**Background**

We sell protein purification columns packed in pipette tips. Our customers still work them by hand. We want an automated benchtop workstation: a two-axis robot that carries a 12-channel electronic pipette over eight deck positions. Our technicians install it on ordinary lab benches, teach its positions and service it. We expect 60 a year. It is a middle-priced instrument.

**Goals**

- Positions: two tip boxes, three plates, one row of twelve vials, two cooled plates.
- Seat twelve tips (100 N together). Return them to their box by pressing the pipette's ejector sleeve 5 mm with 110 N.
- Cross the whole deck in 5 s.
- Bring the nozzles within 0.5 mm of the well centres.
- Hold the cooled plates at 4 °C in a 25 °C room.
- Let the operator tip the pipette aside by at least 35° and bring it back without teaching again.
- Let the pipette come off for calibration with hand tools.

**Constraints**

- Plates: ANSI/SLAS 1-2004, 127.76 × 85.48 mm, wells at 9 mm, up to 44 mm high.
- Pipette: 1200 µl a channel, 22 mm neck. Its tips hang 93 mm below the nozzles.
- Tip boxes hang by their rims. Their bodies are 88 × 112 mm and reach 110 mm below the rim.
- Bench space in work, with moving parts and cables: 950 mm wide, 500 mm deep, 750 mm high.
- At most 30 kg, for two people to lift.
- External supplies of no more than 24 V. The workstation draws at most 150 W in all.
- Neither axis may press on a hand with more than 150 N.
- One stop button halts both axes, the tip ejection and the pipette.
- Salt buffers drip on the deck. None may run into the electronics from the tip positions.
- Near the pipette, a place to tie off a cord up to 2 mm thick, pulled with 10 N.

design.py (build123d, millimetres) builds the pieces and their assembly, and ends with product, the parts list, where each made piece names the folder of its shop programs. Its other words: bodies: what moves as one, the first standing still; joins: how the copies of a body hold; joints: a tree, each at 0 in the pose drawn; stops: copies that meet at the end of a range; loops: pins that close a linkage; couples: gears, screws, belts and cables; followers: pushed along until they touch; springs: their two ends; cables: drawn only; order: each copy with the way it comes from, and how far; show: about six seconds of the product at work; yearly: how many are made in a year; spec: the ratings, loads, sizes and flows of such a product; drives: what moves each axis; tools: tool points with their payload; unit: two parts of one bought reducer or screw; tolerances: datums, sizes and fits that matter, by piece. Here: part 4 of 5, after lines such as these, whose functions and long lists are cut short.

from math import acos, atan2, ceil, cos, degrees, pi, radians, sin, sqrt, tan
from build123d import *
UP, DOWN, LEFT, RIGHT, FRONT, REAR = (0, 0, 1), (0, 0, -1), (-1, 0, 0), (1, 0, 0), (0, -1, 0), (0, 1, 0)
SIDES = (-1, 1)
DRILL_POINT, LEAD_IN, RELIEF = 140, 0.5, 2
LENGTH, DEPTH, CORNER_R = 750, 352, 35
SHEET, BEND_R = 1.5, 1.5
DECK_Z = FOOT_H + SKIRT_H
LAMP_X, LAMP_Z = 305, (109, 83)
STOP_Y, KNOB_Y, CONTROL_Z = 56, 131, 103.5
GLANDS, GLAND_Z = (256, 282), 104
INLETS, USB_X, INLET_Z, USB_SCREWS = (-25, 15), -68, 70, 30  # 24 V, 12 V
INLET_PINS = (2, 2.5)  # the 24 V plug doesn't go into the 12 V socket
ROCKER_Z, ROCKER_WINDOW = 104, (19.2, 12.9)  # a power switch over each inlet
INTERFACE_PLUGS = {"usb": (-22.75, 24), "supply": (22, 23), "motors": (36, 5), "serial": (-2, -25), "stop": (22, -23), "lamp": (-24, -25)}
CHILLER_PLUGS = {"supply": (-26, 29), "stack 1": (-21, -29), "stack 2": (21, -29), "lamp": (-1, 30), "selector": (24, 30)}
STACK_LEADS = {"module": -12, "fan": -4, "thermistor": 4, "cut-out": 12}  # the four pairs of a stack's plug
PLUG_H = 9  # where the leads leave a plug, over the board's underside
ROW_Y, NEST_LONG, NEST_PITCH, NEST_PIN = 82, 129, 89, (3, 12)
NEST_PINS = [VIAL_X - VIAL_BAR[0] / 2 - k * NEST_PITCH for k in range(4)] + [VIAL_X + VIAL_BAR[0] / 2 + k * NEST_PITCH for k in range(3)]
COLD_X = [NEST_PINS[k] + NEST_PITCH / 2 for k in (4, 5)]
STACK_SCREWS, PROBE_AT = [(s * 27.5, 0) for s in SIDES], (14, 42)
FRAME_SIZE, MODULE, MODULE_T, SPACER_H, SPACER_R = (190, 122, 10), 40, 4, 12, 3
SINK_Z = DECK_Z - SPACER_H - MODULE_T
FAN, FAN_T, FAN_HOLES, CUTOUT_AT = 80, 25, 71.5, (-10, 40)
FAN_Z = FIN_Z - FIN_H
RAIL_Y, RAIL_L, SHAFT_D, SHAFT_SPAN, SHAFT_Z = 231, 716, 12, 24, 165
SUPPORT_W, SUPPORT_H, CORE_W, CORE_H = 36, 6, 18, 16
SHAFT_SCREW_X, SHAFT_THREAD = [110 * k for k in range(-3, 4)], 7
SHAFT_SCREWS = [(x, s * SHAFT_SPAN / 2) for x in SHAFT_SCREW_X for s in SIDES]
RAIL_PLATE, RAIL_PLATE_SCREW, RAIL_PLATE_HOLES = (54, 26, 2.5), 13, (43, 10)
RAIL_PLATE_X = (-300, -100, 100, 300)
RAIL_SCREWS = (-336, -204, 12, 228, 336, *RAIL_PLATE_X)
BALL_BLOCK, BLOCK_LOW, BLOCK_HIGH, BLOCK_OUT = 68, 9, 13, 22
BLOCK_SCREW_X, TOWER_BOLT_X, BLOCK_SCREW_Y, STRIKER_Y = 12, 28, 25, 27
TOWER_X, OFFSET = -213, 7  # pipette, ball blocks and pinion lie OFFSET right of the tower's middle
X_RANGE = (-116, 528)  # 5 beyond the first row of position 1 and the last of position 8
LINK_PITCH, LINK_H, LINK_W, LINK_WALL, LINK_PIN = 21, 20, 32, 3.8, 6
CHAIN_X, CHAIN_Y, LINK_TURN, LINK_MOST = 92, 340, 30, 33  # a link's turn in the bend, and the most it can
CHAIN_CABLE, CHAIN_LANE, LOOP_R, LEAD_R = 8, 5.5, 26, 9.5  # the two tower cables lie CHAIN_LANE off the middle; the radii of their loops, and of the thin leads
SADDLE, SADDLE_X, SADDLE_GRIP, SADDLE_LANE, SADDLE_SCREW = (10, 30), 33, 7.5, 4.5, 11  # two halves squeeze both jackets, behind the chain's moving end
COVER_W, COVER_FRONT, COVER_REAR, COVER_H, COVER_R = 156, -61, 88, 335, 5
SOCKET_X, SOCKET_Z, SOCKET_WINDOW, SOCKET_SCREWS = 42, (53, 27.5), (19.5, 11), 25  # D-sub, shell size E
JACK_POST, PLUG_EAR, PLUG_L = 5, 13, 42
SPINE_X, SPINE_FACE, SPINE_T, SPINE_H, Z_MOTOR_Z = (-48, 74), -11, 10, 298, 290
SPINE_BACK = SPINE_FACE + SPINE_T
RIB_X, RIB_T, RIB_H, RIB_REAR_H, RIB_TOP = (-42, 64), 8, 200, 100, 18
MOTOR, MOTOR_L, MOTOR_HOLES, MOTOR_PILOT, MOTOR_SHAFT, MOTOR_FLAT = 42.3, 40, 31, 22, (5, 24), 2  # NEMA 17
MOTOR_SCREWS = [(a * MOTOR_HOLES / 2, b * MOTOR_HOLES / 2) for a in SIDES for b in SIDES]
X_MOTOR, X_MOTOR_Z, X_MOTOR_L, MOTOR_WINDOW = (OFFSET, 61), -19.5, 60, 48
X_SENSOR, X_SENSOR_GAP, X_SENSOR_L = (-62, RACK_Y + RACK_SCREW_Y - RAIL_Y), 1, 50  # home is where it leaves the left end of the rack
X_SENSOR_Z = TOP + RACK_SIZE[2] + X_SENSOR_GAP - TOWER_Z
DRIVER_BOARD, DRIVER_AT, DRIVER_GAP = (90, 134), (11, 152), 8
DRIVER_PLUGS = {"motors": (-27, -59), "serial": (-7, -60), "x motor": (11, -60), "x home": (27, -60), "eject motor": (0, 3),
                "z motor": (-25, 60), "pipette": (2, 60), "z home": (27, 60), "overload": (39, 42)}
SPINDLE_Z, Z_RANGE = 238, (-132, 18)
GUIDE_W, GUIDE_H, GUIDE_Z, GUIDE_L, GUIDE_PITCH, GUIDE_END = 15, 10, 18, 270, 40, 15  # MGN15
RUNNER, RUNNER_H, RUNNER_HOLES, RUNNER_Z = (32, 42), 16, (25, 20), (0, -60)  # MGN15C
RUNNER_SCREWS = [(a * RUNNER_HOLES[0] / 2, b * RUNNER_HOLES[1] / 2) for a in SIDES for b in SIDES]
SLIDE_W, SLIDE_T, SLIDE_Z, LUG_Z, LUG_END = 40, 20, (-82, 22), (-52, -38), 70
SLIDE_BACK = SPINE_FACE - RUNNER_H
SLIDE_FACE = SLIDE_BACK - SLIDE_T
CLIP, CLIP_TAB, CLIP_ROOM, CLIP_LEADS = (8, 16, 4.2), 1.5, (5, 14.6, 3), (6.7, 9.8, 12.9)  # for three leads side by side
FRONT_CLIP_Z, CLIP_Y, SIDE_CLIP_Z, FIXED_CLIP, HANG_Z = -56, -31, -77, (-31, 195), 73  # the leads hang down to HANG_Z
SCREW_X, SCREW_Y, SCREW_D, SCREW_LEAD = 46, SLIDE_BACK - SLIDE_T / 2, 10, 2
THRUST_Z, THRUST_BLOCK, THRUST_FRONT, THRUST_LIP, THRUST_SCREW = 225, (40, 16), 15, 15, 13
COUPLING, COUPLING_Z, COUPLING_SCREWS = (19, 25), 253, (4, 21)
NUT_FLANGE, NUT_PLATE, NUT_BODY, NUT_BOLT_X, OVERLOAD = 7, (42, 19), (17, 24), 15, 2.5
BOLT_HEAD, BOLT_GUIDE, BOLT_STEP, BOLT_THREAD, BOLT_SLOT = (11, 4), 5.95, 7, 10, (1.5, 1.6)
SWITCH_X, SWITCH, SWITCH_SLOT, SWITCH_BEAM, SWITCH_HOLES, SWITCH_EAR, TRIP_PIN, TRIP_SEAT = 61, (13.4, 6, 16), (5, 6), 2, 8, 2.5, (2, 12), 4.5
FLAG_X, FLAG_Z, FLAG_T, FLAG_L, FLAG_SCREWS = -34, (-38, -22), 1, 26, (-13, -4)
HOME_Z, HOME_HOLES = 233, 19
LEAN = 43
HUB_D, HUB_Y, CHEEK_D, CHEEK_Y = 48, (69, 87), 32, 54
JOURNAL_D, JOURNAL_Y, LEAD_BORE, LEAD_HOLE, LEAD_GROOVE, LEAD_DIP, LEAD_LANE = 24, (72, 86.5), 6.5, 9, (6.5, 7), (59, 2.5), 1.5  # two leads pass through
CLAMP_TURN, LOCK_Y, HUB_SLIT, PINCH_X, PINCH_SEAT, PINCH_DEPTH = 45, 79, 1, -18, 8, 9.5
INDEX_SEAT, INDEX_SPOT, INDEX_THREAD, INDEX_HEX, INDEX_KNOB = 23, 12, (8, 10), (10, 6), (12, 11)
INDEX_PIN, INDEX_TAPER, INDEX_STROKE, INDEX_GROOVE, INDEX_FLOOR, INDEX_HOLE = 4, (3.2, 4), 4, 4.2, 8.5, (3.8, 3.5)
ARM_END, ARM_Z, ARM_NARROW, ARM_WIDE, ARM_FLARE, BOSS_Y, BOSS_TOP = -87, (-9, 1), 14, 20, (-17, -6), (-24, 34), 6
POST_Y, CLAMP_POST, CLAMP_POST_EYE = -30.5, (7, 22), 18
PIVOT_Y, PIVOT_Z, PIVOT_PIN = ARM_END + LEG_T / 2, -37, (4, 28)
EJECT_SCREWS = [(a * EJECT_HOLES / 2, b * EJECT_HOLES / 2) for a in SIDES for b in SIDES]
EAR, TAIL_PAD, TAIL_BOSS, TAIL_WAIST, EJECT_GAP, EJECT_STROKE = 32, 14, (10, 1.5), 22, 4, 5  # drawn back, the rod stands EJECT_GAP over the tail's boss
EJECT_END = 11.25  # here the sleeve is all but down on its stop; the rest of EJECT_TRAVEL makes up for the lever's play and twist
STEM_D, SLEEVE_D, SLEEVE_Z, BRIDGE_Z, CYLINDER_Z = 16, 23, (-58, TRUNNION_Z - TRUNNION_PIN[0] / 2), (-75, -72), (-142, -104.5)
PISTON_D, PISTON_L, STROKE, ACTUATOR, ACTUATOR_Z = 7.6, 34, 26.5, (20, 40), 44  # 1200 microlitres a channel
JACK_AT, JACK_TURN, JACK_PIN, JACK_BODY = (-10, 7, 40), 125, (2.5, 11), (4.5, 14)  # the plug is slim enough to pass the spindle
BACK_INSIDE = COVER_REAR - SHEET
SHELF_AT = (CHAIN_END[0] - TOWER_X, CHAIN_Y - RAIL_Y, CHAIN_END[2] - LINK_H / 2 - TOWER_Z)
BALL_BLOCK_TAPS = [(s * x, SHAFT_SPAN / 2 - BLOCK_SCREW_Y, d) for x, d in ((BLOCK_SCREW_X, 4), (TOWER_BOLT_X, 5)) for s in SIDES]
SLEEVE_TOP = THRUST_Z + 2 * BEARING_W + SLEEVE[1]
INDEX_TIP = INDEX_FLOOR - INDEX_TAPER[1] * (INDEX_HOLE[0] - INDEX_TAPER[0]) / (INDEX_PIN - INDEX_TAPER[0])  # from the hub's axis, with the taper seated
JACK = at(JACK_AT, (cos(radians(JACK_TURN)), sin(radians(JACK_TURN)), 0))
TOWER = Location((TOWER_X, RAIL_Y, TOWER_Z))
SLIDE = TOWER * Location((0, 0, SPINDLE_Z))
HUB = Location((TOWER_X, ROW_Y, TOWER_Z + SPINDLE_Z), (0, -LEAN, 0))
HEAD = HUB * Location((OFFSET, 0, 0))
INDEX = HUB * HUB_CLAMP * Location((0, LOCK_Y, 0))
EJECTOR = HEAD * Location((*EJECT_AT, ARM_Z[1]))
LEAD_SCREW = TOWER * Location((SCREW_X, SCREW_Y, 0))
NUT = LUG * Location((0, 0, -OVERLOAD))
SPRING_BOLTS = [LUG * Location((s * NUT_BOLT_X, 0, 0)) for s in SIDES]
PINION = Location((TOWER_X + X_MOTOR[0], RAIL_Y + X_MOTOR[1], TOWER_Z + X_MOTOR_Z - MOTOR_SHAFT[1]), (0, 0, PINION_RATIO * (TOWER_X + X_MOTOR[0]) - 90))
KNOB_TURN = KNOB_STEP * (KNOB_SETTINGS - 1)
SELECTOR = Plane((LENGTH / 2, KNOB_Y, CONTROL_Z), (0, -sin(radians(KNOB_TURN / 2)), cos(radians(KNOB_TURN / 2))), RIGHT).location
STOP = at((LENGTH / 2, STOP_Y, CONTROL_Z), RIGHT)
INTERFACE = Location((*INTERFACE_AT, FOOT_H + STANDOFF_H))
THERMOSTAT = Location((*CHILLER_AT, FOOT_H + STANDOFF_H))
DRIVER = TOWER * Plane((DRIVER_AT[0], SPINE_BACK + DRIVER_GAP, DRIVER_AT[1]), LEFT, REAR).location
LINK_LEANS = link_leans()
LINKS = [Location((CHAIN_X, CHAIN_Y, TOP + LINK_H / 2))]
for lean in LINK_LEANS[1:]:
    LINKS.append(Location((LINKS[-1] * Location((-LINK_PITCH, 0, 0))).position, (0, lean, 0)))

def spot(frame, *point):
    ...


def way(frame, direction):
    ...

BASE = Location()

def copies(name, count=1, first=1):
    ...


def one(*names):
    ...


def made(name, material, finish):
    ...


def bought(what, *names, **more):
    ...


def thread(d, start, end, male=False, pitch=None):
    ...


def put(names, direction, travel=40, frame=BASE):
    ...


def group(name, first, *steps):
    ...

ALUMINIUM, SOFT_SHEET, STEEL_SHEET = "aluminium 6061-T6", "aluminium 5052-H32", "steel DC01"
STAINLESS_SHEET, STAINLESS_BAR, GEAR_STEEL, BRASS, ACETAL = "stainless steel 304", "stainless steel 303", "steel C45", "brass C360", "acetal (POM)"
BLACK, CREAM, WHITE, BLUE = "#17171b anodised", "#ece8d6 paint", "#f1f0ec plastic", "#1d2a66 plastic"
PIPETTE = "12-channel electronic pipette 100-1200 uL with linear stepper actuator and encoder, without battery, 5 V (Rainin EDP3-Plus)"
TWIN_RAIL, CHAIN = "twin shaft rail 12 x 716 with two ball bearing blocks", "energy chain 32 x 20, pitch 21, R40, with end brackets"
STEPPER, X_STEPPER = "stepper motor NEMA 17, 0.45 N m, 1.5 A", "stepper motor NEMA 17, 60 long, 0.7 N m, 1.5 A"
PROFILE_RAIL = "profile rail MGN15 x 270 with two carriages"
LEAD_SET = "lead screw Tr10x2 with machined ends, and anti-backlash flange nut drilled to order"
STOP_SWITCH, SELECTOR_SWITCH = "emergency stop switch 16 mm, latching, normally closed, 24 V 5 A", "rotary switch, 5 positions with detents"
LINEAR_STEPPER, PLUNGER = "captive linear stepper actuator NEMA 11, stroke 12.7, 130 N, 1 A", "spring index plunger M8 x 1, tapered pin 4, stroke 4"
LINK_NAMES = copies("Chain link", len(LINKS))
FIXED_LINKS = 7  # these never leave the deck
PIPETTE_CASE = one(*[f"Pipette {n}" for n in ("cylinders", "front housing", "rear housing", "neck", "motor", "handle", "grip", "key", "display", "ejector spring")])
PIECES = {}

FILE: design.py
for entry in (
    *[made(n, ALUMINIUM, BLACK) for n in ("Deck", "Front nest rail", "Rear nest rail", "Well bar", "Vial bar", "Cover block", "Cold plate", "Rail support", "Knob", "Tower foot", "Hub", "Side plate", "Motor cradle", "Gib")],
    *[made(n, ALUMINIUM, "aluminium") for n in ("Post", "Skirt block", "Cold spacer", "Carriage plate", "Spine", "Rib", "Bearing block", "Motor plate", "Z slide", "Clamp arm", "Clamp half", "Lever clevis", "Pivot block", "Trunnion block")],
    *[made(n, STEEL_SHEET, CREAM) for n in ("Skirt", "Rear panel", "Tower cover", "Tower lid", "Tower back")],
    *[made(n, STAINLESS_SHEET, "stainless steel") for n in ("Bearing retainer", "Flag", "Eject lever")],
    *[made(n, STAINLESS_BAR, "stainless steel") for n in ("Spindle", "Spring bolt", "Bearing sleeve", "Clamp post")],
    *[made(n, GEAR_STEEL, "blackened steel") for n in ("Rack", "Pinion")],
    *[made(n, "FR4", "green plastic") for n in ("Interface board", "Chiller board", "Driver board")],
    made("Floor", SOFT_SHEET, "aluminium"), made("Air duct", SOFT_SHEET, "aluminium"), made("Well liner", SOFT_SHEET, BLACK), made("Chain bracket", STEEL_SHEET, "black paint"), made("Rail plate", STEEL_SHEET, "blackened steel"),
    made("Heat sink", "aluminium 6063-T6", "aluminium"), made("Chiller frame", ACETAL, "black plastic"), made("Foam gasket", "foam", "white foam"), made("Foam collar", "foam", "black foam"),
    made("Overload spring", "spring steel", "steel"), made("Lift spring", "spring steel", "steel"), made("Spring bush", BRASS, "brass"), made("Slot strip", ALUMINIUM, CREAM), made("Cable saddle", ACETAL, "black plastic"),
    bought("ISO4762 M2x10", "Overload switch screw"), bought("ISO4762 M2.5x10", "Eject motor screw"), bought("ISO4762 M3x8", "Retainer screw"), bought("ISO4762 M3x10", "X motor screw", "Home switch screw"),
    bought("ISO4762 M3x12", "Z rail screw", "Z motor screw", "Clevis screw", "Side plate screw", "Plug screw", "Strip screw"), bought("ISO4762 M3x30", "Saddle screw"), bought("ISO4762 M4x12", "Arm screw"),
    bought("ISO4762 M3x16", "Nest rail screw", "Cold plate screw", "Rack screw"), bought("ISO4762 M3x20", "Well bar screw", "Slide screw"),
    bought("ISO4762 M4x16", "Rib foot screw", "Rib screw"), bought("ISO4762 M4x20", "Skirt block screw", "Z drive screw", "Cradle screw"), bought("ISO4762 M3x20", "Frame screw", finish="blackened steel"),
    bought("ISO4762 M4x25", "Clamp screw"), bought("ISO4762 M4x35", "Fan screw"), bought("ISO4762 M4x35", "Stack screw", finish="stainless steel"),
    bought("ISO4762 M5x10", "Striker"), bought("ISO4762 M5x16", "Spine screw", "Pinch screw"), bought("ISO4762 M5x25", "Tower bolt"), bought("ISO4762 M5x25", "Rail screw", finish="blackened steel"),
    bought("ISO7380 M2.5x8", "Lever screw"), bought("ISO7380 M3x4", "Duct screw"), bought("ISO7380 M3x6", "Board screw", "Driver board screw", "Cut-out screw", "USB screw", "Flag screw", "Clip screw"), bought("ISO7380 M4x6", "Chain bracket screw"),
    bought("ISO7380 M4x10", "Foot screw", "Skirt screw", "Rear panel screw", "Tower back screw", finish="stainless steel"), bought("ISO7380 M4x8", "Cover screw", finish="stainless steel"),
    bought("ISO7380 M4x12", "Shaft screw", "Front block screw"), bought("ISO7380 M4x16", "Spindle screw"), bought("ISO7380 M5x12", "Floor screw"), bought("ISO7380 M5x20", "Deck screw", finish="blackened steel"),
    bought("ISO10642 M3x8", "Rail plate screw", finish="blackened steel"), bought("ISO10642 M3x10", "Chain end screw", finish="blackened steel"),
    bought("ISO10642 M3x12", "Vial bar screw", "Cover block screw", "Gib screw", finish="blackened steel"),
    bought("ISO10642 M4x16", "Ball block screw"),
    bought("ISO4026 M3x4", "Pinion screw"), bought("ISO4026 M4x6", "Coupling screw"), bought("ISO4026 M4x10", "Jack screw"), bought("ISO4026 M4x12", "Knob screw"),
    bought("ISO2338 2x12", "Trip pin"), bought("ISO2338 3x12", "Nest pin", "Spine dowel", "Z rail pin", "Z drive dowel", "Spindle dowel"),
    bought("ISO2338 4x8", "Register pin"), bought("ISO2338 4x12", "Rack pin", "Carriage dowel"), bought("ISO2338 4x14", "Trunnion pin"),
    bought("ISO2338 4x16", "Tip box pin", "Rail dowel"), bought("ISO2338 4x28", "Pivot pin"), bought("ISO2338 6x16", "Bumper pin"), bought("ISO2338 8x35", "Stop pin"),
    bought("ISO4035 M8x1", "Lamp nut", "Home switch nut"), bought("ISO4035 M10x0.75", "Selector nut", finish="brass"), bought("ISO4035 M12x1", "Inlet nut"), bought("ISO4035 M16x1", "Stop switch nut"),
    bought("ISO10511 M3", "Chain end nut"), bought("ISO7040 M6", "Lock nut"), bought("CLINCH M4", "Floor clinch nut", "Panel clinch nut", "Tower clinch nut"), bought("STANDOFF M3x12", "Standoff"),
    bought("BEARING 626", "Bearing inner ring", "Bearing outer ring"), bought("SWITCH rocker", "Power switch"),  # 10 A
    bought("shoulder washer M4, glass epoxy G10", "Insulating washer", material="phenolic laminate", finish="#b9c48f plastic", grams=0.2),
    bought("six disc springs DIN 2093 A8 (three parallel, two in series) on a shim, 3.3 free, 3 fitted", "Disc springs", material="spring steel", finish="blackened steel", grams=0.8),
    bought("bead of silicone sealant", "Well seal", "Liner bead", material="silicone", finish="black rubber", grams=2),
    bought("D-sub jack post M3", "Jack post", material="brass", finish="steel", grams=0.9, threads=[thread(3, (0, 0, 0), (0, 0, -6), True), thread(3, (0, 0, JACK_POST), (0, 0, 0.4))]),
    bought("slim four-pole jack plug 2.5 mm, moulded on its lead", "Pipette plug", finish="#b9b7a9 plastic", grams=1),
    bought("screw-on cable clip for three 3 mm leads", "Cable clip", material="PA6", finish="white plastic", grams=0.3),
    bought("hexagon spacer M3 x 8, male and female", "Board spacer", material="brass", grams=1.7, threads=[thread(3, (0, 0, 0), (0, 0, -6), True), thread(3, (0, 0, DRIVER_GAP), (0, 0, 1.5))]),
    bought("rubber foot 24 x 12 with steel washer", "Rubber foot", material="rubber", finish="black rubber", grams=6),
    bought("polyurethane bush 10 x 5.7 x 6.5, 90 Shore A", "Bumper", material="rubber", finish="black rubber", grams=0.4),
    bought("polyurethane bush 12 x 7.7 x 25, 90 Shore A", "Buffer", material="rubber", finish="black rubber", grams=2),
    bought("panel LED lamp 8 mm, green, 20 mA", "Power lamp", finish="#1c4a2c plastic", grams=4, threads=[thread(8, (0, 0, 0), (0, 0, -12), True)]),
    bought("panel LED lamp 8 mm, amber, 20 mA", "Chiller lamp", finish="#6b5416 plastic", grams=4, threads=[thread(8, (0, 0, 0), (0, 0, -12), True)]),
    bought(STOP_SWITCH, "Stop switch", finish="black plastic", grams=18, threads=[thread(16, (0, 0, 0), (0, 0, -14), True, 1)]), bought(STOP_SWITCH, "Emergency stop button", finish="#d3201c plastic", grams=7),
    bought(SELECTOR_SWITCH, "Selector switch", finish="black plastic", grams=14, threads=[thread(10, (0, 0, -SHEET), (0, 0, 7), True, 0.75)]), bought(SELECTOR_SWITCH, "Selector shaft", finish="steel", grams=6),
    bought("cable gland M16 x 1.5", "Cable gland", material="PA6", finish="grey plastic", grams=7, threads=[thread(16, (0, 0, 0), (0, 0, -10), True, 1.5)]),
    bought("gland lock nut M16 x 1.5", "Gland nut", material="PA6", finish="grey plastic", grams=1, threads=[thread(16, (0, 0, 0), (0, 0, 5), pitch=1.5)]),
    *[bought(f"DC panel socket, {pin} mm pin, 24 V 10 A", name, finish="black plastic", grams=9, threads=[thread(12, (0, 0, 0), (0, 0, -10), True, 1)]) for name, pin in zip(("Motion inlet", "Chiller inlet"), INLET_PINS)],
    bought("USB-B panel socket with lead", "USB socket", finish="black plastic", grams=15, threads=[thread(3, (s * USB_SCREWS / 2, 0, 0), (s * USB_SCREWS / 2, 0, -7)) for s in SIDES]),
    bought("D-sub 9 panel socket, 5 A a pin", "Tower socket", finish="steel", grams=8, threads=[thread(3, (s * SOCKET_SCREWS / 2, 0, 0), (s * SOCKET_SCREWS / 2, 0, -4)) for s in SIDES]),
    bought("D-sub 9 cable plug with hood, 5 A a pin", "Cable plug", finish="#8f98a6 plastic", grams=16),
    bought("thermoelectric module TEC1-12704, edge sealed, 40 x 40, 12 V 3.3 A", "Thermoelectric module", material="ceramic", finish="white plastic", grams=22),
    bought("fan 80 x 25, 12 V 2 W", "Fan", finish="black plastic", grams=80),
    bought("NTC thermistor probe 10 k, B 3950, 3 x 18", "Thermistor", finish="stainless steel", grams=1), bought("thermal cut-out 70 C, normally closed", "Thermal cut-out", finish="black plastic", grams=2),
    bought(TWIN_RAIL, "Twin rail", material="aluminium", finish="#2a2a2e paint", grams=530, threads=[thread(3, (x + s * RAIL_PLATE_SCREW, 0, CORE_H), (x + s * RAIL_PLATE_SCREW, 0, CORE_H - 8)) for x in RAIL_PLATE_X for s in SIDES]),
    bought(TWIN_RAIL, "Rail shaft", material="hardened shaft steel", finish="stainless steel", grams=630, threads=[thread(4, (SHAFT_D / 2, 0, z), (SHAFT_D / 2 - SHAFT_THREAD, 0, z)) for z in SHAFT_SCREW_X]),
    bought(TWIN_RAIL, "Ball block", material="steel", finish="blackened steel", grams=170,
           threads=[thread(d, (x, y, BLOCK_HIGH), (x, y, BLOCK_HIGH - 12)) for x, y, d in BALL_BLOCK_TAPS] + [thread(5, (0, SHAFT_SPAN / 2 - STRIKER_Y, -BLOCK_LOW), (0, SHAFT_SPAN / 2 - STRIKER_Y, 12 - BLOCK_LOW))]),
    bought(CHAIN, "Chain link", "Chain fixed end", "Chain moving end", material="PA6", finish="black plastic", grams=5),
    *[bought(what, name, material="steel", finish="black paint", grams=grams, threads=[thread(3, (x, y, 0), (x, y, -6)) for x, y in MOTOR_SCREWS]) for what, name, grams in ((STEPPER, "Stepper motor", 220), (X_STEPPER, "X motor", 370))],
    bought(STEPPER, "Motor rotor", material="steel", finish="steel", grams=70), bought(X_STEPPER, "X motor rotor", material="steel", finish="steel", grams=125),
    bought("inductive home switch M8, reach 2 mm, 24 V, NPN", "X home switch", finish="stainless steel", grams=14, threads=[thread(8, (0, 0, 0), (0, 0, X_SENSOR_L), True)]),
    bought("slotted optical home switch, 24 V, NPN", "Z home switch", finish="black plastic", grams=3), bought("miniature slotted optical switch, 24 V, NPN, on when dark", "Overload switch", finish="black plastic", grams=2),
    bought(LINEAR_STEPPER, "Eject motor", material="steel", finish="black paint", grams=125, threads=[thread(2.5, (x, y, 0), (x, y, 4.5)) for x, y in EJECT_SCREWS]),
    bought(LINEAR_STEPPER, "Eject rod", material="stainless steel", finish="stainless steel", grams=9),
    bought(PLUNGER, "Index plunger", material="steel", finish="blackened steel", grams=6, threads=[thread(INDEX_THREAD[0], (0, 0, INDEX_SEAT), (0, 0, INDEX_SEAT - INDEX_THREAD[1]), True)]),
    bought(PLUNGER, "Index pin", material="hardened shaft steel", finish="blackened steel", grams=5),
    bought(PROFILE_RAIL, "Z rail", material="steel", finish="steel", grams=285),
    bought(PROFILE_RAIL, "Z carriage", material="steel", finish="steel", grams=59, threads=[thread(3, (x, -RUNNER_H, z), (x, 5 - RUNNER_H, z)) for x, z in RUNNER_SCREWS]),
    bought(LEAD_SET, "Lead screw", material="stainless steel", finish="stainless steel", grams=125,
           threads=[thread(SCREW_D, (0, 0, 0), (0, 0, THRUST_Z), True, SCREW_LEAD), thread(6, (0, 0, SLEEVE_TOP - 3), (0, 0, SLEEVE_TOP + 9), True)]),
    bought(LEAD_SET, "Lead nut", material="acetal (POM)", finish="white plastic", grams=13, threads=[thread(SCREW_D, (0, 0, 0), (0, 0, -24), pitch=SCREW_LEAD)]),
    bought("beam coupling 19 x 25, bores 5", "Coupling", material="aluminium", finish="aluminium", grams=15,
           threads=[thread(4, (COUPLING[0] / 2, 0, z), (MOTOR_SHAFT[0] / 2, 0, z)) for z in COUPLING_SCREWS]),
    *[bought(PIPETTE, f"Pipette {name}", finish=finish, grams=grams) for name, finish, grams in (
        ("cylinders", "black plastic", 70), ("pistons", "stainless steel", 60), ("ejector", BLUE, 14), ("sleeve", "stainless steel", 20), ("ejector spring", "steel", 2), ("front housing", WHITE, 30), ("rear housing", BLUE, 30),
        ("neck", "stainless steel", 35), ("motor", "steel", 55), ("handle", WHITE, 45), ("grip", BLUE, 50), ("key", BLUE, 3), ("display", "#3d4656 plastic", 12))],
):
    PIECES.update(entry)
PIECES["Spring bolt"]["threads"] = [thread(5, (0, 0, RELIEF), (0, 0, BOLT_THREAD), True)]
PIECES["Z slide"]["threads"] = [thread(5, *[(SCREW_X + s * NUT_BOLT_X, SCREW_Y, z) for z in LUG_Z]) for s in SIDES]
PIECES["Clamp post"]["threads"] = [thread(4, (0, 0, -RELIEF), (0, 0, ARM_Z[0] - ARM_Z[1]), True)]
PIECES["Clamp arm"]["threads"] = [thread(4, *[(0, POST_Y, z) for z in ARM_Z])]

BODIES = {
    "base": one("Deck"),
    "tower": [*copies("Ball block", 2), *copies("Ball block screw", 2), *copies("Front block screw", 2), *copies("Gib screw", 2), *copies("Jack screw", 2), *copies("Carriage dowel", 2), *copies("Tower bolt", 4),
              *copies("Spine dowel", 2), *copies("Spine screw", 3), *copies("Rib", 2), *copies("Rib foot screw", 4), *copies("Rib screw", 4), *copies("Cradle screw", 4), *copies("X motor screw", 4),
              *copies("Z motor screw", 4), *copies("Z rail screw", 7), *copies("Z rail pin", 2), *copies("Buffer", 2), *copies("Home switch screw", 2), *copies("Bearing outer ring", 3), *copies("Retainer screw", 2),
              *copies("Z drive screw", 4), *copies("Z drive dowel", 2), *copies("Board spacer", 4), *copies("Driver board screw", 4), *copies("Tower clinch nut", 6), *copies("Tower back screw", 4),
              *copies("Tower socket", 2), *copies("Jack post", 4), *copies("Cable plug", 2), *copies("Plug screw", 4), *copies("Chain bracket screw", 2), *copies("Strip screw", 2),
              *copies("Cover screw", 4), *copies("Chain end screw", 4, 3), *copies("Chain end nut", 4), *copies("Cable saddle", 2), *copies("Saddle screw", 2), *copies("Stop pin", 2), *copies("Home switch nut", 2), "Cable clip-3", "Clip screw-3",
              *one("Striker", "Carriage plate", "Gib", "Tower foot", "Spine", "Motor cradle", "X motor", "Stepper motor", "X home switch", "Z rail", "Z home switch", "Bearing block", "Bearing retainer", "Motor plate",
                   "Driver board", "Tower back", "Chain bracket", "Chain moving end", "Tower cover", "Tower lid", "Slot strip")],
    "pinion": one("Pinion", "Pinion screw", "X motor rotor"),
    "lead screw": [*one("Lead screw", "Bearing sleeve", "Lock nut", "Coupling", "Motor rotor"), *copies("Coupling screw", 2), *copies("Bearing inner ring", 3)],
    "slide": [*one("Z slide", "Spindle", "Spindle dowel", "Flag", "Overload switch", "Lift spring"), *copies("Spindle screw", 3), *copies("Z carriage", 2), *copies("Slide screw", 8), *copies("Flag screw", 2),
              *copies("Overload switch screw", 2), *copies("Spring bolt", 2), *copies("Overload spring", 2), *copies("Cable clip", 2), *copies("Clip screw", 2)],
    "nut": one("Lead nut", "Trip pin"),
    **{f"bush {k}": [f"Spring bush-{k}"] for k in (1, 2)},
    "head": [*one("Hub", "Pinch screw", "Index plunger", "Eject motor", "Register pin", "Clamp arm", "Clamp half", "Clamp post", "Lever clevis", "Pivot pin", "Pipette plug"), *copies("Arm screw", 2), *copies("Clamp screw", 2),
             *copies("Clevis screw", 2), *copies("Side plate", 2), *copies("Side plate screw", 4), *copies("Eject motor screw", 4), *PIPETTE_CASE],
    "index pin": one("Index pin"),
    "eject rod": one("Eject rod"),
    "lever": [*one("Pivot block", "Eject lever", "Trunnion block"), *copies("Trunnion pin", 2), *copies("Lever screw", 8)],
    "ejector": one("Pipette ejector", "Pipette sleeve"),
    "pistons": one("Pipette pistons"),
    "knob": one("Knob", "Knob screw", "Selector shaft"),
    "stop button": one("Emergency stop button"),
    **{f"link {k + 1}": [LINK_NAMES[k]] for k in range(FIXED_LINKS, len(LINKS))},
}

LEVER_SWING = degrees(atan2(EJECT_STROKE, -PIVOT_Y))
INDEX_RIM = sqrt((JOURNAL_D / 2) ** 2 - (INDEX_GROOVE / 2) ** 2)  # pulled back, the pin's taper meets the groove's end here, a little past the hole
LEAN_OVER = degrees((INDEX_GROOVE - INDEX_TAPER[0] - (INDEX_PIN - INDEX_TAPER[0]) * (INDEX_RIM - INDEX_TIP - INDEX_STROKE) / INDEX_TAPER[1]) / 2 / INDEX_RIM)
LEAN_RANGE = (-LEAN_OVER, LEAN + LEAN_OVER)
JOINTS = [
    {"name": "x", "type": "slide", "on": "base", "moves": "tower", "at": [TOWER_X + OFFSET, RAIL_Y, SHAFT_Z], "axis": RIGHT, "range": X_RANGE},
    {"name": "x motor", "type": "hinge", "on": "tower", "moves": "pinion", "at": spot(PINION, 0, 0, 0), "axis": UP},
    {"name": "z", "type": "slide", "on": "tower", "moves": "slide", "at": spot(SLIDE, 0, SPINE_FACE - GUIDE_H / 2, 0), "axis": UP, "range": Z_RANGE},
    {"name": "z motor", "type": "hinge", "on": "tower", "moves": "lead screw", "at": spot(LEAD_SCREW, 0, 0, THRUST_Z), "axis": UP},
    {"name": "overload", "type": "slide", "on": "slide", "moves": "nut", "at": spot(NUT, 0, 0, 0), "axis": UP, "range": [-OVERLOAD, OVERLOAD]},
    *[{"name": f"spring bush {k}", "type": "slide", "on": "slide", "moves": f"bush {k}", "at": spot(place, 0, 0, 0), "axis": UP, "range": [-OVERLOAD, 0]} for k, place in enumerate(SPRING_BOLTS, 1)],
    {"name": "lean", "type": "hinge", "on": "slide", "moves": "head", "at": spot(HUB, 0, LOCK_Y, 0), "axis": REAR, "range": LEAN_RANGE, "after": {"index": INDEX_STROKE},
     "holds_by": one("Hub", "Spindle")},
    {"name": "index", "type": "slide", "on": "head", "moves": "index pin", "at": spot(INDEX, 0, 0, INDEX_SEAT), "axis": way(INDEX, UP), "range": [0, INDEX_STROKE], "holds_by": one("Index plunger", "Index pin")},
    {"name": "eject", "type": "slide", "on": "head", "moves": "eject rod", "at": spot(EJECTOR, 0, 0, 0), "axis": way(HEAD, DOWN), "range": [0, EJECT_END]},
    {"name": "eject lever", "type": "hinge", "on": "head", "moves": "lever", "at": spot(HEAD, 0, PIVOT_Y, PIVOT_Z), "axis": way(HEAD, LEFT), "range": [0, LEVER_SWING]},
    {"name": "ejector", "type": "slide", "on": "head", "moves": "ejector", "at": spot(HEAD, 0, 0, SLEEVE_Z[0]), "axis": way(HEAD, DOWN), "range": [0, EJECT_STROKE]},
    {"name": "pistons", "type": "slide", "on": "head", "moves": "pistons", "at": spot(HEAD, 0, 0, CYLINDER_Z[1]), "axis": way(HEAD, UP), "range": [0, STROKE]},
    {"name": "chiller knob", "type": "hinge", "on": "base", "moves": "knob", "at": spot(SELECTOR, 0, 0, 0), "axis": LEFT, "range": [0, KNOB_TURN], "holds_by": one("Selector switch", "Selector shaft")},
    {"name": "stop", "type": "slide", "on": "base", "moves": "stop button", "at": spot(STOP, 0, 0, 0), "axis": LEFT, "range": [0, 3], "holds_by": one("Stop switch", "Emergency stop button")},
    *[{"name": f"chain {k + 1}", "type": "hinge", "on": f"link {k}" if k > FIXED_LINKS else "base", "moves": f"link {k + 1}", "at": spot(LINKS[k], 0, 0, 0), "axis": REAR, "limp": True,
       "range": [LINK_LEANS[k - 1] - LINK_LEANS[k], LINK_LEANS[k - 1] - LINK_LEANS[k] + LINK_MOST]} for k in range(FIXED_LINKS, len(LINKS))],
]

JOINS = [
    *[[pin, "Front nest rail-1" if k < len(NEST_PINS) else "Rear nest rail-1", "press"] for k, pin in enumerate(copies("Nest pin", 2 * len(NEST_PINS)))],
    *[[pin, f"Well bar-{k // 2 + 1}", "press"] for k, pin in enumerate(copies("Tip box pin", 4))],
    *[[part, host, "press"] for name, count, host in (("Standoff", 8, "Floor-1"), ("Panel clinch nut", 2, "Rear panel-1"), ("Tower clinch nut", 6, "Tower back-1"), ("Spine dowel", 2, "Tower foot-1"),
                                                      ("Floor clinch nut", 10, "Floor-1"), ("Stop pin", 2, "Spine-1"), ("Register pin", 1, "Hub-1"),
                                                      ("Pivot pin", 1, "Lever clevis-1"), ("Bearing inner ring", 1, "Lead screw-1"), ("Rail dowel", 2, "Deck-1"), ("Rack pin", 4, "Deck-1"),
                                                      ("Bumper pin", 2, "Deck-1"), ("Carriage dowel", 2, "Carriage plate-1"), ("Z rail pin", 2, "Spine-1"), ("Z drive dowel", 2, "Spine-1"),
                                                      ("Trunnion pin", 2, "Trunnion block-1"), ("Spindle dowel", 1, "Z slide-1"), ("Trip pin", 1, "Lead nut-1")) for part in copies(name, count)],
    ["Tower lid-1", "Tower cover-1", "weld"],  # TIG, dressed flush before coating
    *[[probe, plate, "glue"] for probe, plate in zip(copies("Thermistor", 2), copies("Cold plate", 2))],  # thermally conductive epoxy
    *[[seal, "Well liner-1", "glue"] for seal in [*copies("Well seal", 4), "Liner bead-1"]],
    *[[switch, "Rear panel-1", "snap"] for switch in copies("Power switch", 2)],
    ["Pipette plug-1", "Pipette grip-1", "press"],  # the socket's contact springs grip it
    *[[bumper, pin, "press"] for bumper, pin in zip(copies("Bumper", 2), copies("Bumper pin", 2))],
    *[[buffer, pin, "press"] for buffer, pin in zip(copies("Buffer", 2), copies("Stop pin", 2))],
    ["Clamp half-1", "Pipette neck-1", "clamp"],  # two screws draw the gap shut
]

# Medium thread lock goes on the screws of pinion, coupling, spindle, eject motor, gib and lever, on the spring bolts, the jack posts, the index plunger and the striker, and on the short screws of the tower's sheet.
# The two screws of the bearing retainer get thread lock too, and are drawn up in turn to 0.2 N m.
# To lean the head, the pinch screw is slackened and the plunger pulled; it springs in by itself at either end, and the screw is tightened to 4 N m. The cover goes on last, from above.
# Thermal paste goes on both faces of the modules and the spacers; silicone closes the gaskets' notches round the leads.
ORDER = [
    {"put": one("Floor")}, put(copies("Floor clinch nut", 4), UP), put(copies("Floor clinch nut", 7, 5), REAR, 20), put(copies("Floor clinch nut", 10, 8), FRONT, 20), put(copies("Standoff", 8), DOWN),
    put(copies("Air duct", 2), UP), put(copies("Duct screw", 4), UP, 70), put(copies("Rubber foot", 4), DOWN), put(copies("Foot screw", 4), DOWN), put(copies("Post", 6), UP), put(copies("Floor screw", 6), DOWN),
    put(one("Interface board", "Chiller board"), UP, 130), put(copies("Board screw", 8), UP, 130),
    group("chiller", one("Chiller frame"), put(copies("Foam collar", 2), UP), put(copies("Cold plate", 2), UP), put(copies("Cold plate screw", 8), DOWN), put(copies("Thermistor", 2), DOWN),
          put(copies("Cold spacer", 2), DOWN), put(copies("Thermoelectric module", 2), DOWN), put(copies("Foam gasket", 2), DOWN),
          *[step for k in (1, 2) for step in (group(f"sink {k}", [f"Heat sink-{k}"], put(f"Thermal cut-out-{k}", UP), put(f"Cut-out screw-{k}", UP)), put(f"@sink {k}", DOWN))],
          put(copies("Insulating washer", 4), DOWN, 50), put(copies("Disc springs", 4), DOWN, 50), put(copies("Stack screw", 4), DOWN, 80), put(copies("Fan", 2), DOWN), put(copies("Fan screw", 8), DOWN, 50)),
    group("well", one("Well liner"), {"put": copies("Well seal", 4), "in_place": "poured"}),
    group("front nest", one("Front nest rail"), put(copies("Nest pin", 7), FRONT)), group("rear nest", one("Rear nest rail"), put(copies("Nest pin", 14, 8), REAR)),
    group("deck", one("Deck"), put(copies("Rail dowel", 2) + copies("Rack pin", 4) + copies("Bumper pin", 2), UP), put("Rack-1", UP), put(copies("Rack screw", 7), DOWN),
          put("@front nest", UP), put("@rear nest", UP), put(copies("Nest rail screw", 10), DOWN), put(copies("Well bar", 2), UP), put(copies("Tip box pin", 4), UP),
          put("@well", DOWN), put(copies("Well bar screw", 6), DOWN, 130), {"put": one("Liner bead"), "in_place": "poured"}, put(copies("Skirt block", 5), DOWN, 110), put(copies("Skirt block screw", 5), DOWN, 120),
          put("@chiller", DOWN, 120), put(copies("Frame screw", 6), UP), put(one("Vial bar", "Cover block"), UP), put(copies("Vial bar screw", 2) + copies("Cover block screw", 2), UP)),
    put("@deck", UP, 130), put(copies("Deck screw", 6), UP), put(copies("Bumper", 2), UP),
    group("rail", [*one("Twin rail"), *copies("Rail shaft", 2), *copies("Ball block", 2)], put("Rail support-1", DOWN), put(copies("Shaft screw", len(SHAFT_SCREWS)), DOWN), put("Striker-1", DOWN)),
    put("@rail", UP), put(copies("Rail screw", len(RAIL_SCREWS)), UP, 50), put(copies("Rail plate", 4), UP), put(copies("Rail plate screw", 8), UP),
    group("carriage", one("Carriage plate"), put(copies("Carriage dowel", 2), UP), put("Gib-1", DOWN), put(copies("Gib screw", 2), UP)), put("@carriage", UP), put(copies("Ball block screw", 2), UP),
    put(copies("Jack screw", 2), FRONT, 20), put(copies("Front block screw", 2), UP),
    group("x drive", one("Motor cradle"), put(one("X motor", "X motor rotor"), UP), put(copies("X motor screw", 4), DOWN), put("Pinion-1", DOWN), put("Pinion screw-1", RIGHT, 50, PINION)),
    group("spine", one("Spine"), put(copies("Stop pin", 2) + copies("Z rail pin", 2), FRONT), put(copies("Buffer", 2), FRONT)),
    group("frame", one("Tower foot"), put(copies("Spine dowel", 2), UP), put("@spine", UP), put(copies("Spine screw", 3), DOWN), put(copies("Rib", 2), REAR, 110), put(copies("Rib foot screw", 4), DOWN),
          put(copies("Rib screw", 4), FRONT, 80), put("@x drive", DOWN, 80), put(copies("Cradle screw", 4), UP, 320), put("X home switch-1", DOWN, 70), put("Home switch nut-1", UP, 300),
          put("Home switch nut-2", DOWN)),
    put("@frame", UP, 60), put(copies("Tower bolt", 4), UP, 320),
    put([*one("Z rail"), *copies("Z carriage", 2)], FRONT, 100), put([*copies("Z rail screw", 3), "Z rail screw-7"], FRONT, 100),
    {**put(copies("Z rail screw", 6, 4), FRONT, 100), "aside": {name: [0, 0, -120] for name in copies("Z carriage", 2)}},  # the carriages are slid down off the last three holes
    put("Z home switch-1", FRONT, 70), put(copies("Home switch screw", 2), FRONT, 70),
    group("screw", one("Lead screw", "Lead nut"), put("Trip pin-1", FRONT), put("Lift spring-1", UP, 100), put(copies("Spring bush", 2), DOWN, 190)),
    group("slide", one("Z slide"), put("Spindle dowel-1", FRONT), put("@screw", DOWN, 170), put(copies("Overload spring", 2), DOWN, 190),
          put(copies("Spring bolt", 2), DOWN, 210), put(one("Bearing inner ring", "Bearing outer ring"), DOWN), put("Overload switch-1", FRONT), put(copies("Overload switch screw", 2), FRONT),
          put("Cable clip-1", FRONT), put("Clip screw-1", FRONT), put("Cable clip-2", LEFT), put("Clip screw-2", LEFT)),
    {"put": ["@slide"], "path": [[0, 0, 10], [0, -80, 0]]}, put(copies("Slide screw", 8), FRONT, 60), put("Flag-1", FRONT, 60), put(copies("Flag screw", 2), FRONT),
    group("thrust bearing", one("Bearing block"), put(["Bearing inner ring-3", "Bearing outer ring-3"], DOWN), put(["Bearing inner ring-2", "Bearing outer ring-2"], DOWN),
          put("Bearing retainer-1", DOWN), put(copies("Retainer screw", 2), DOWN)),
    put("@thrust bearing", UP, 80), put("Z drive dowel-1", REAR, 110), put(copies("Z drive screw", 2), REAR, 110), put("Bearing sleeve-1", UP, 60), put("Lock nut-1", UP, 60), put("Coupling-1", UP, 50),
    group("z drive", one("Motor plate"), put(one("Stepper motor", "Motor rotor"), UP), put(copies("Z motor screw", 4), DOWN)), put("@z drive", UP), put("Z drive dowel-2", REAR, 110),
    put(copies("Z drive screw", 4, 3), REAR, 110), put(copies("Coupling screw", 2), RIGHT),
    put("Cable clip-3", FRONT, 60), put("Clip screw-3", FRONT, 60), put("Slot strip-1", FRONT), put(copies("Strip screw", 2), UP), put("Spindle-1", FRONT), put(copies("Spindle screw", 3), FRONT, 50),
    put(copies("Board spacer", 4), REAR, 110), put("Driver board-1", REAR, 110), put(copies("Driver board screw", 4), REAR, 110),
    group("back", one("Tower back"), put(copies("Tower clinch nut", 2), RIGHT, 20), put(copies("Tower clinch nut", 4, 3), LEFT, 20), put(copies("Tower clinch nut", 6, 5), FRONT),
          put(copies("Tower socket", 2), FRONT, 50), put(copies("Jack post", 4), REAR), put("Chain bracket-1", REAR, 50), put(copies("Chain bracket screw", 2), REAR, 50)),
    put("@back", REAR, 80), put(copies("Tower back screw", 4), REAR, 60),
    put(one("Chain fixed end", "Chain moving end"), REAR, 60), put(copies("Chain end screw", 4), UP), put(copies("Chain end nut", 2), DOWN, 20),
    put("Cable saddle-1", REAR), put("Cable saddle-2", UP), put(copies("Saddle screw", 2), UP), put(copies("Chain end nut", 4, 3), DOWN, 20),
    *[{"put": [name], "in_place": "opened"} for name in LINK_NAMES],  # each link is sprung open over the last one's pins
    put(copies("Cable plug", 2), REAR, 50), put(copies("Plug screw", 4), REAR, 60),
    group("skirt", one("Skirt"), put(one("Power lamp", "Chiller lamp"), FRONT), put(copies("Lamp nut", 2), REAR), put(one("Stop switch", "Emergency stop button"), RIGHT, 50), put("Stop switch nut-1", LEFT, 50),
          put(one("Selector switch", "Selector shaft"), LEFT), put("Selector nut-1", RIGHT), put("Knob-1", RIGHT), put("Knob screw-1", LEFT, 30, SELECTOR)),
    put("@skirt", FRONT, 370),
    group("rear panel", one("Rear panel"), put("Panel clinch nut-1", RIGHT, 20), put("Panel clinch nut-2", LEFT, 20), put(copies("Cable gland", 2) + copies("Power switch", 2) + one("Motion inlet", "Chiller inlet"), REAR),
          put(copies("Gland nut", 2) + copies("Inlet nut", 2), FRONT), put("USB socket-1", FRONT), put(copies("USB screw", 2), REAR)),
    put("@rear panel", REAR, 60), put(copies("Rear panel screw", 5), REAR), put(copies("Skirt screw", 4), FRONT), put(copies("Skirt screw", 6, 5), LEFT), put(copies("Skirt screw", 8, 7), RIGHT, 50),
    group("hub", one("Hub"), put("Register pin-1", FRONT)), put("@hub", FRONT, 50), put(one("Index plunger", "Index pin"), UP, 40, INDEX), put("Pinch screw-1", UP, 40, INDEX),
    group("lever", one("Eject lever"), put("Pivot block-1", UP, 30, HEAD), put(copies("Lever screw", 4), DOWN, 30, HEAD), put("Lever clevis-1", UP, 40, HEAD), put("Pivot pin-1", RIGHT, 50, HEAD)),
    group("yoke", one("Trunnion block"), put("Trunnion pin-1", LEFT, 70, HEAD), put("Trunnion pin-2", RIGHT, 30, HEAD)),
    group("clamp", one("Clamp arm"), put("Clamp post-1", UP, 30, HEAD), put(one("Eject motor", "Eject rod"), UP, 40, HEAD), put(copies("Eject motor screw", 4), DOWN, 30, HEAD),
          put([*PIPETTE_CASE, *one("Pipette pistons", "Pipette ejector", "Pipette sleeve")], LEFT, 90, HEAD),
          put("Clamp half-1", LEFT, 60, HEAD), put(copies("Clamp screw", 2), LEFT, 60, HEAD), put("@lever", FRONT, 110), put(copies("Clevis screw", 2), UP, 40, HEAD),
          put("@yoke", REAR, 100), put(copies("Lever screw", 8, 5), DOWN, 120, HEAD),
          put("Side plate-1", RIGHT, 40, HEAD), put("Side plate-2", REAR, 60), put(copies("Side plate screw", 4), UP, 40, HEAD)),
    put("@clamp", FRONT, 60), put(copies("Arm screw", 2), UP, 40, HUB), put("Pipette plug-1", UP, 30, HEAD * JACK),
    group("cover", one("Tower cover"), put("Tower lid-1", UP)), put("@cover", UP, COVER_H + 10), put(copies("Cover screw", 2), LEFT), put(copies("Cover screw", 4, 3), RIGHT),
]


def run(body, frame, *points):
    """Points of a cable on one body; a fourth entry is the cable's direction there."""
    return [[body, spot(frame, *p[:3]), *[way(frame, d) for d in p[3:]]] for p in points]


def bent(radius, *corners):
    """Points and directions along straight runs between the corners, each of which is rounded to the radius."""
    corners = [Vector(p) for p in corners]
    headings = [(b - a).normalized() for a, b in zip(corners, corners[1:])]
    points = [(corners[0], headings[0])]
    for corner, before, after in zip(corners[1:], headings, headings[1:]):
        turn = radians(before.get_angle(after))
        inward, start, steps = (after - before * cos(turn)).normalized(), corner - before * radius * tan(turn / 2), ceil(turn / radians(46))
        for t in [turn * k / steps for k in range(steps + 1)]:
            points.append((start + (before * sin(t) + inward * (1 - cos(t))) * radius, before * cos(t) + inward * sin(t)))
    points.append((corners[-1], headings[-1]))
    kept = [points[0]] + [here for here, after in zip(points[1:], points[2:]) if min((here[0] - end[0]).length for end in (after, points[0])) > radius / 8] + [points[-1]]
    return [(*point, tuple(heading)) for point, heading in kept]


def into_plug(body, frame, place):
    return run(body, frame, (*place, PLUG_H, DOWN))


def cable(d, *runs, finish="black plastic"):
    points = [p for part in runs for p in part]
    for before, here, after in zip(points, points[1:], points[2:]):
        if len(here) == 2:
            heading = (Vector(here[1]) - Vector(before[1])).normalized() + (Vector(after[1]) - Vector(here[1])).normalized()
            here.append([round(v, 3) for v in heading.normalized()])
    return {"d": d, "finish": finish, "through": points}


def twin(d, *runs):
    """A red and a black lead side by side."""
    middle = cable(d, *runs)["through"]
    return [{"d": d, "finish": finish, "through": [[body, [p[0] + s * (d + 0.2) / 2, *p[1:]], heading] for body, p, heading in middle]} for s, finish in zip(SIDES, ("red plastic", "black plastic"))]


def through_chain(y):
    """From the chain's moving end back to its fixed end."""
    return [p for k in reversed(range(len(LINKS))) for p in run(f"link {k + 1}" if k >= FIXED_LINKS else "base", LINKS[k], (-LINK_PITCH / 2, y, 0, RIGHT))]


def to_interface(name):
    return into_plug("base", INTERFACE, INTERFACE_PLUGS[name])


def to_thermostat(name):
    return into_plug("base", THERMOSTAT, CHILLER_PLUGS[name])


def to_stack(k, pair):
    x, y = CHILLER_PLUGS[f"stack {k}"]
    return into_plug("base", THERMOSTAT, (x + STACK_LEADS[pair], y))


def down_the_loop(k, name, *behind):
    """From the slide's side clip, round a hanging loop that is long enough for the whole of z, up through the clip on the spine, and round the spine's edge to its plug."""
    (x0, y0), (x1, y1) = (-SLIDE_W / 2 - CLIP_ROOM[2] / 2, CLIP_Y - CLIP_LEADS[k]), (FIXED_CLIP[0] - CLIP_LEADS[k], SPINE_FACE - CLIP_ROOM[2] / 2)
    radius, (x, z) = Vector(x1 - x0, y1 - y0).length / 2, DRIVER_PLUGS[name]
    low, high, edge = HANG_Z + CLIP_LEADS[-1] - CLIP_LEADS[k], RIB_H + 25 - CLIP_LEADS[k], SPINE_X[0] - 18
    hang = bent(radius, (x0, y0, SPINDLE_Z + SIDE_CLIP_Z), (x0, y0, low), (x1, y1, low), (x1, y1, FIXED_CLIP[1]))
    plug = [(DRIVER_AT[0] - x, y, DRIVER_AT[1] + z) for y in (behind[-1][1], SPINE_BACK + DRIVER_GAP + PLUG_H)]
    return in_tower(*hang[2:-1], *bent(LEAD_R, (x1, y1, FIXED_CLIP[1]), (x1, y1, high), (edge, y1, high), *[(edge if bx is None else bx, by, high + bz) for bx, by, bz in behind], *plug))


def to_side_clip(k, *corners):
    x, y = -SLIDE_W / 2 - CLIP_ROOM[2] / 2, CLIP_Y - CLIP_LEADS[k]
    return run("slide", SLIDE, *bent(LEAD_R, *corners, (x, y, SIDE_CLIP_Z + 12), (x, y, SIDE_CLIP_Z)))


def through_spindle(k, *corners):
    """From the head over the arm's tongue, through the spindle, and out of the slide's groove."""
    lane, over, back = LEAD_LANE * (1 - 2 * k), ARM_Z[1] + LEAD_LANE, SLIDE_BACK - LEAD_GROOVE[1] + 3
    side = -SLIDE_W / 2 - LEAD_R - LEAD_LANE / 2 - lane
    head = run("head", HEAD, *bent(LEAD_R, *corners, (lane - OFFSET, CHEEK_Y - 14, over), (lane - OFFSET, LEAD_DIP[0] - 2, over)), (lane - OFFSET, JOURNAL_Y[0], 0, REAR))
    return head + to_side_clip(k, (0, SLIDE_FACE, lane), (0, back, lane), (side, back, lane), (side, back, -40 + 15 * k))


def round_the_plug(k, *corners):
    """From a plug on the tower's back, in a loop that stays over the tower's foot, through the saddle into the chain."""
    (x, y, z), side = SHELF_AT, 1 - 2 * k
    lane, mouth = (y + side * SADDLE_LANE, z + LINK_H / 2), x + SADDLE_X + SADDLE[0] / 2
    (out, *free, straight) = corners
    loop = bent(LOOP_R, (SOCKET_X, PLUG_END, SOCKET_Z[k]), (SOCKET_X, PLUG_END + out, SOCKET_Z[k]), *free, (mouth + straight, *lane), (mouth, *lane))
    return in_tower(*loop, (mouth - SADDLE[0], *lane, LEFT)) + through_chain(side * CHAIN_LANE)


def to_driver(name):
    return into_plug("tower", DRIVER, DRIVER_PLUGS[name])


def in_base(*points):
    return run("base", BASE, *points)


def in_tower(*points):
    return run("tower", TOWER, *points)


GREY, PLUG_END, SOCKET_END, MODULE_Z = "#b9b7a9 plastic", COVER_REAR + PLUG_L, BACK_INSIDE - 11, SINK_Z + MODULE_T / 2
JACK_END, JACK_OUT = [spot(JACK, 0, 0, JACK_BODY[1] + more) for more in (0, 9)]
# 24 V 6 A, from a desktop supply: left DC inlet, its power switch, interface board (3.15 A fuse; 2 A are drawn at most).
#   Motor rail: stop switch, tower power cable, driver board. Three DRV8825 drivers run the X and the Z motor (1.5 A a phase) and the eject motor (1 A), and a 5 V 1 A converter feeds
#   the pipette; the last two leads pass the spindle. As the pipette has no battery, the stop switch takes the supply from all four.
#   Logic rail (0.5 A fuse): tower signal cable (with the serial line from the USB socket), driver board: a second 5 V converter, the controller, and the serial line to the pipette.
#   Inputs of the controller: X home switch, Z home switch, overload switch, and the motor rail's voltage. The power lamp hangs on the interface board.
#   A broken lead of the overload switch reads as an overload, and each tip pick-up proves the switch. The eject motor homes against its own end stop.
#   The two tower cables are drag-chain cable for a radius of 5 diameters moving and 3 fixed. They use different pins of their plugs, so that a swap does no harm.
# 12 V 12.5 A, from a second desktop supply: right DC inlet, its power switch, chiller board.
#   Each module (3.3 A) has its own 6.3 A fuse (4.7 A derated for continuous duty), MOSFET, thermistor and comparator; the thermal cut-out on its heat sink opens that MOSFET's gate.
#   Control rail (1 A fuse): both fans (0.17 A each), the chiller lamp, and the selector switch, which sets both thermostats.
# Plugs within reach of each other differ in their number of pins, unless a swap does no harm.
CABLES = [
    cable(CHAIN_CABLE, round_the_plug(0, 12, (48, 175, 24), (-3, 155, 11), (-5, 137, 32), 26),  # tower signal cable
          in_base((116, 346, 159), (160, 349, 166), (216, 358, 178), (250, 371, 182), (278, 389, 174), (291, 405, 148), (287, 400, 116), (GLANDS[1], 373, GLAND_Z, FRONT), (GLANDS[1], 335, GLAND_Z, FRONT),
                  (250, 285, 100), (130, 255, 90), (0, 228, 85), (-45, 225, 68)), to_interface("serial"), finish=GREY),
    cable(CHAIN_CABLE, round_the_plug(1, 8, (44, 169, 11), (-21, 165, 4), (-6, 129, 23), 31),  # tower power cable
          in_base((116, 334.5, 158), (168, 337, 160), (222, 348, 167), (253, 362, 169), (278, 384, 162), (281, 404, 138), (267, 399, 112), (GLANDS[0], 373, GLAND_Z, FRONT), (GLANDS[0], 335, GLAND_Z, FRONT),
                  (228, 295, 102), (130, 272, 95), (30, 258, 85), (-8, 255, 66)), to_interface("motors"), finish=GREY),
    *[cable(2.4, in_base((x + 3, DEPTH - 18, INLET_Z, FRONT), (x + 3, DEPTH - 34, 87, UP), (x + 3, DEPTH - 17.1, ROCKER_Z, REAR)), finish="red plastic") for x in INLETS],
    cable(2.4, in_base((INLETS[0] - 3, DEPTH - 17.1, ROCKER_Z, FRONT), (-30, 296, 88)), into_plug("base", INTERFACE, (INTERFACE_PLUGS["supply"][0] - 2, INTERFACE_PLUGS["supply"][1])), finish="red plastic"),
    cable(2.4, in_base((INLETS[0] - 2, DEPTH - 18, INLET_Z, FRONT), (-26, 292, 62)), into_plug("base", INTERFACE, (INTERFACE_PLUGS["supply"][0] + 2, INTERFACE_PLUGS["supply"][1]))),
    cable(2.4, in_base((INLETS[1] - 3, DEPTH - 17.1, ROCKER_Z, FRONT), (35, 300, 92), (135, 285, 70)), into_plug("base", THERMOSTAT, (CHILLER_PLUGS["supply"][0] - 6, CHILLER_PLUGS["supply"][1])), finish="red plastic"),
    cable(2.4, in_base((INLETS[1] - 2, DEPTH - 18, INLET_Z, FRONT), (35, 295, 68), (145, 272, 62)), into_plug("base", THERMOSTAT, (CHILLER_PLUGS["supply"][0] + 6, CHILLER_PLUGS["supply"][1]))),
    cable(4, in_base((USB_X, DEPTH - SHEET - 26, INLET_Z, FRONT), (-72, 290, 62)), to_interface("usb")),
    cable(3, in_base((345, STOP_Y, CONTROL_Z - 7.5, DOWN), (340, 66, 55), (338, 128, 30), (290, 178, 22), (120, 185, 25), (10, 212, 55), (-22, 224, 54)), to_interface("stop")),
    *twin(1.4, in_base((LAMP_X, 16, LAMP_Z[0], REAR), (313, 23, 107), (332, 23, 85), (338, 40, 40), (338, 125, 22), (292, 184, 19), (100, 190, 20), (-45, 200, 45), (-70, 219, 50)), to_interface("lamp")),
    *twin(1.4, in_base((LAMP_X, 16, LAMP_Z[1], REAR), (314, 27, 74), (333, 34, 48), (334, 128, 42), (280, 210, 52), (210, 262, 54)), to_thermostat("lamp")),
    cable(3, in_base((LENGTH / 2 - SHEET - 12, KNOB_Y + 9, CONTROL_Z, LEFT), (342, 160, 98), (290, 240, 72), (232, 268, 56)), to_thermostat("selector")),
    *[lead for k, x in enumerate(COLD_X, 1) for lead in (
        *twin(2, in_base((x, ROW_Y + MODULE / 2, MODULE_Z, REAR), (x, 154, MODULE_Z, REAR), (x * 0.6 + 55, 196, 92)), to_stack(k, "module")),
        *twin(1.4, in_base((x, ROW_Y + FAN / 2, FAN_Z - FAN_T / 2, REAR), (x * 0.6 + 63, 185, 66)), to_stack(k, "fan")),
        *twin(1, in_base((x + PROBE_AT[0], ROW_Y + PROBE_AT[1], DECK_Z - 8, DOWN), (x + PROBE_AT[0], ROW_Y + PROBE_AT[1] + 6, MODULE_Z, REAR), (x + PROBE_AT[0], 156, MODULE_Z, REAR), (x * 0.6 + 74, 200, 92)),
              to_stack(k, "thermistor")),
        *twin(1.4, in_base((x + CUTOUT_AT[0], ROW_Y + CUTOUT_AT[1] + 13, MODULE_Z, REAR), (x + CUTOUT_AT[0], 153, MODULE_Z, REAR), (x * 0.6 + 70, 186, 84)), to_stack(k, "cut-out")))],
    cable(3, in_tower((SOCKET_X, SOCKET_END, SOCKET_Z[0], FRONT), (32, 52, 68), (22, 36, 88)), to_driver("serial")),
    cable(3, in_tower((SOCKET_X, SOCKET_END, SOCKET_Z[1], FRONT), (44, 52, 42), (43, 38, 82)), to_driver("motors")),
    cable(3, in_tower((X_MOTOR[0], X_MOTOR[1] - MOTOR / 2, X_MOTOR_Z + X_MOTOR_L - 6, FRONT), (5, 26, 48), (1, 33, 78)), to_driver("x motor")),
    cable(3, in_tower((SCREW_X, SCREW_Y + MOTOR / 2, Z_MOTOR_Z + MOTOR_L - 6, REAR), (44, 17, 308), (38, 34, 234)), to_driver("z motor")),
    cable(3, in_tower((*X_SENSOR, X_SENSOR_Z + X_SENSOR_L + 6, UP), (-59, 44, 52), (-42, 40, 72), (-22, 35, 88)), to_driver("x home")),
    cable(3, in_tower(*bent(LEAD_R, (FLAG_X - 4, SPINE_FACE - 8, HOME_Z + 3.5), (FLAG_X - 4, SPINE_FACE - 8, 252), (-60, SPINE_FACE - 8, 252), (-60, 30, 252), (-16, 30, 236), (-16, 30, 212), (-16, 19, 212))),
          to_driver("z home")),
    cable(3, to_side_clip(2, *[(x, SLIDE_FACE - CLIP_ROOM[2] / 2, FRONT_CLIP_Z + CLIP_LEADS[0]) for x in (SWITCH_X - SWITCH[0] / 2, -12)], (-22, SLIDE_FACE - 3, FRONT_CLIP_Z)),
          down_the_loop(2, "overload", (None, 36, 0))),
    cable(2.8, through_spindle(0, JACK_END, JACK_OUT, (-5, 36, 26)), down_the_loop(0, "pipette", (None, 42, 0)), finish=GREY),
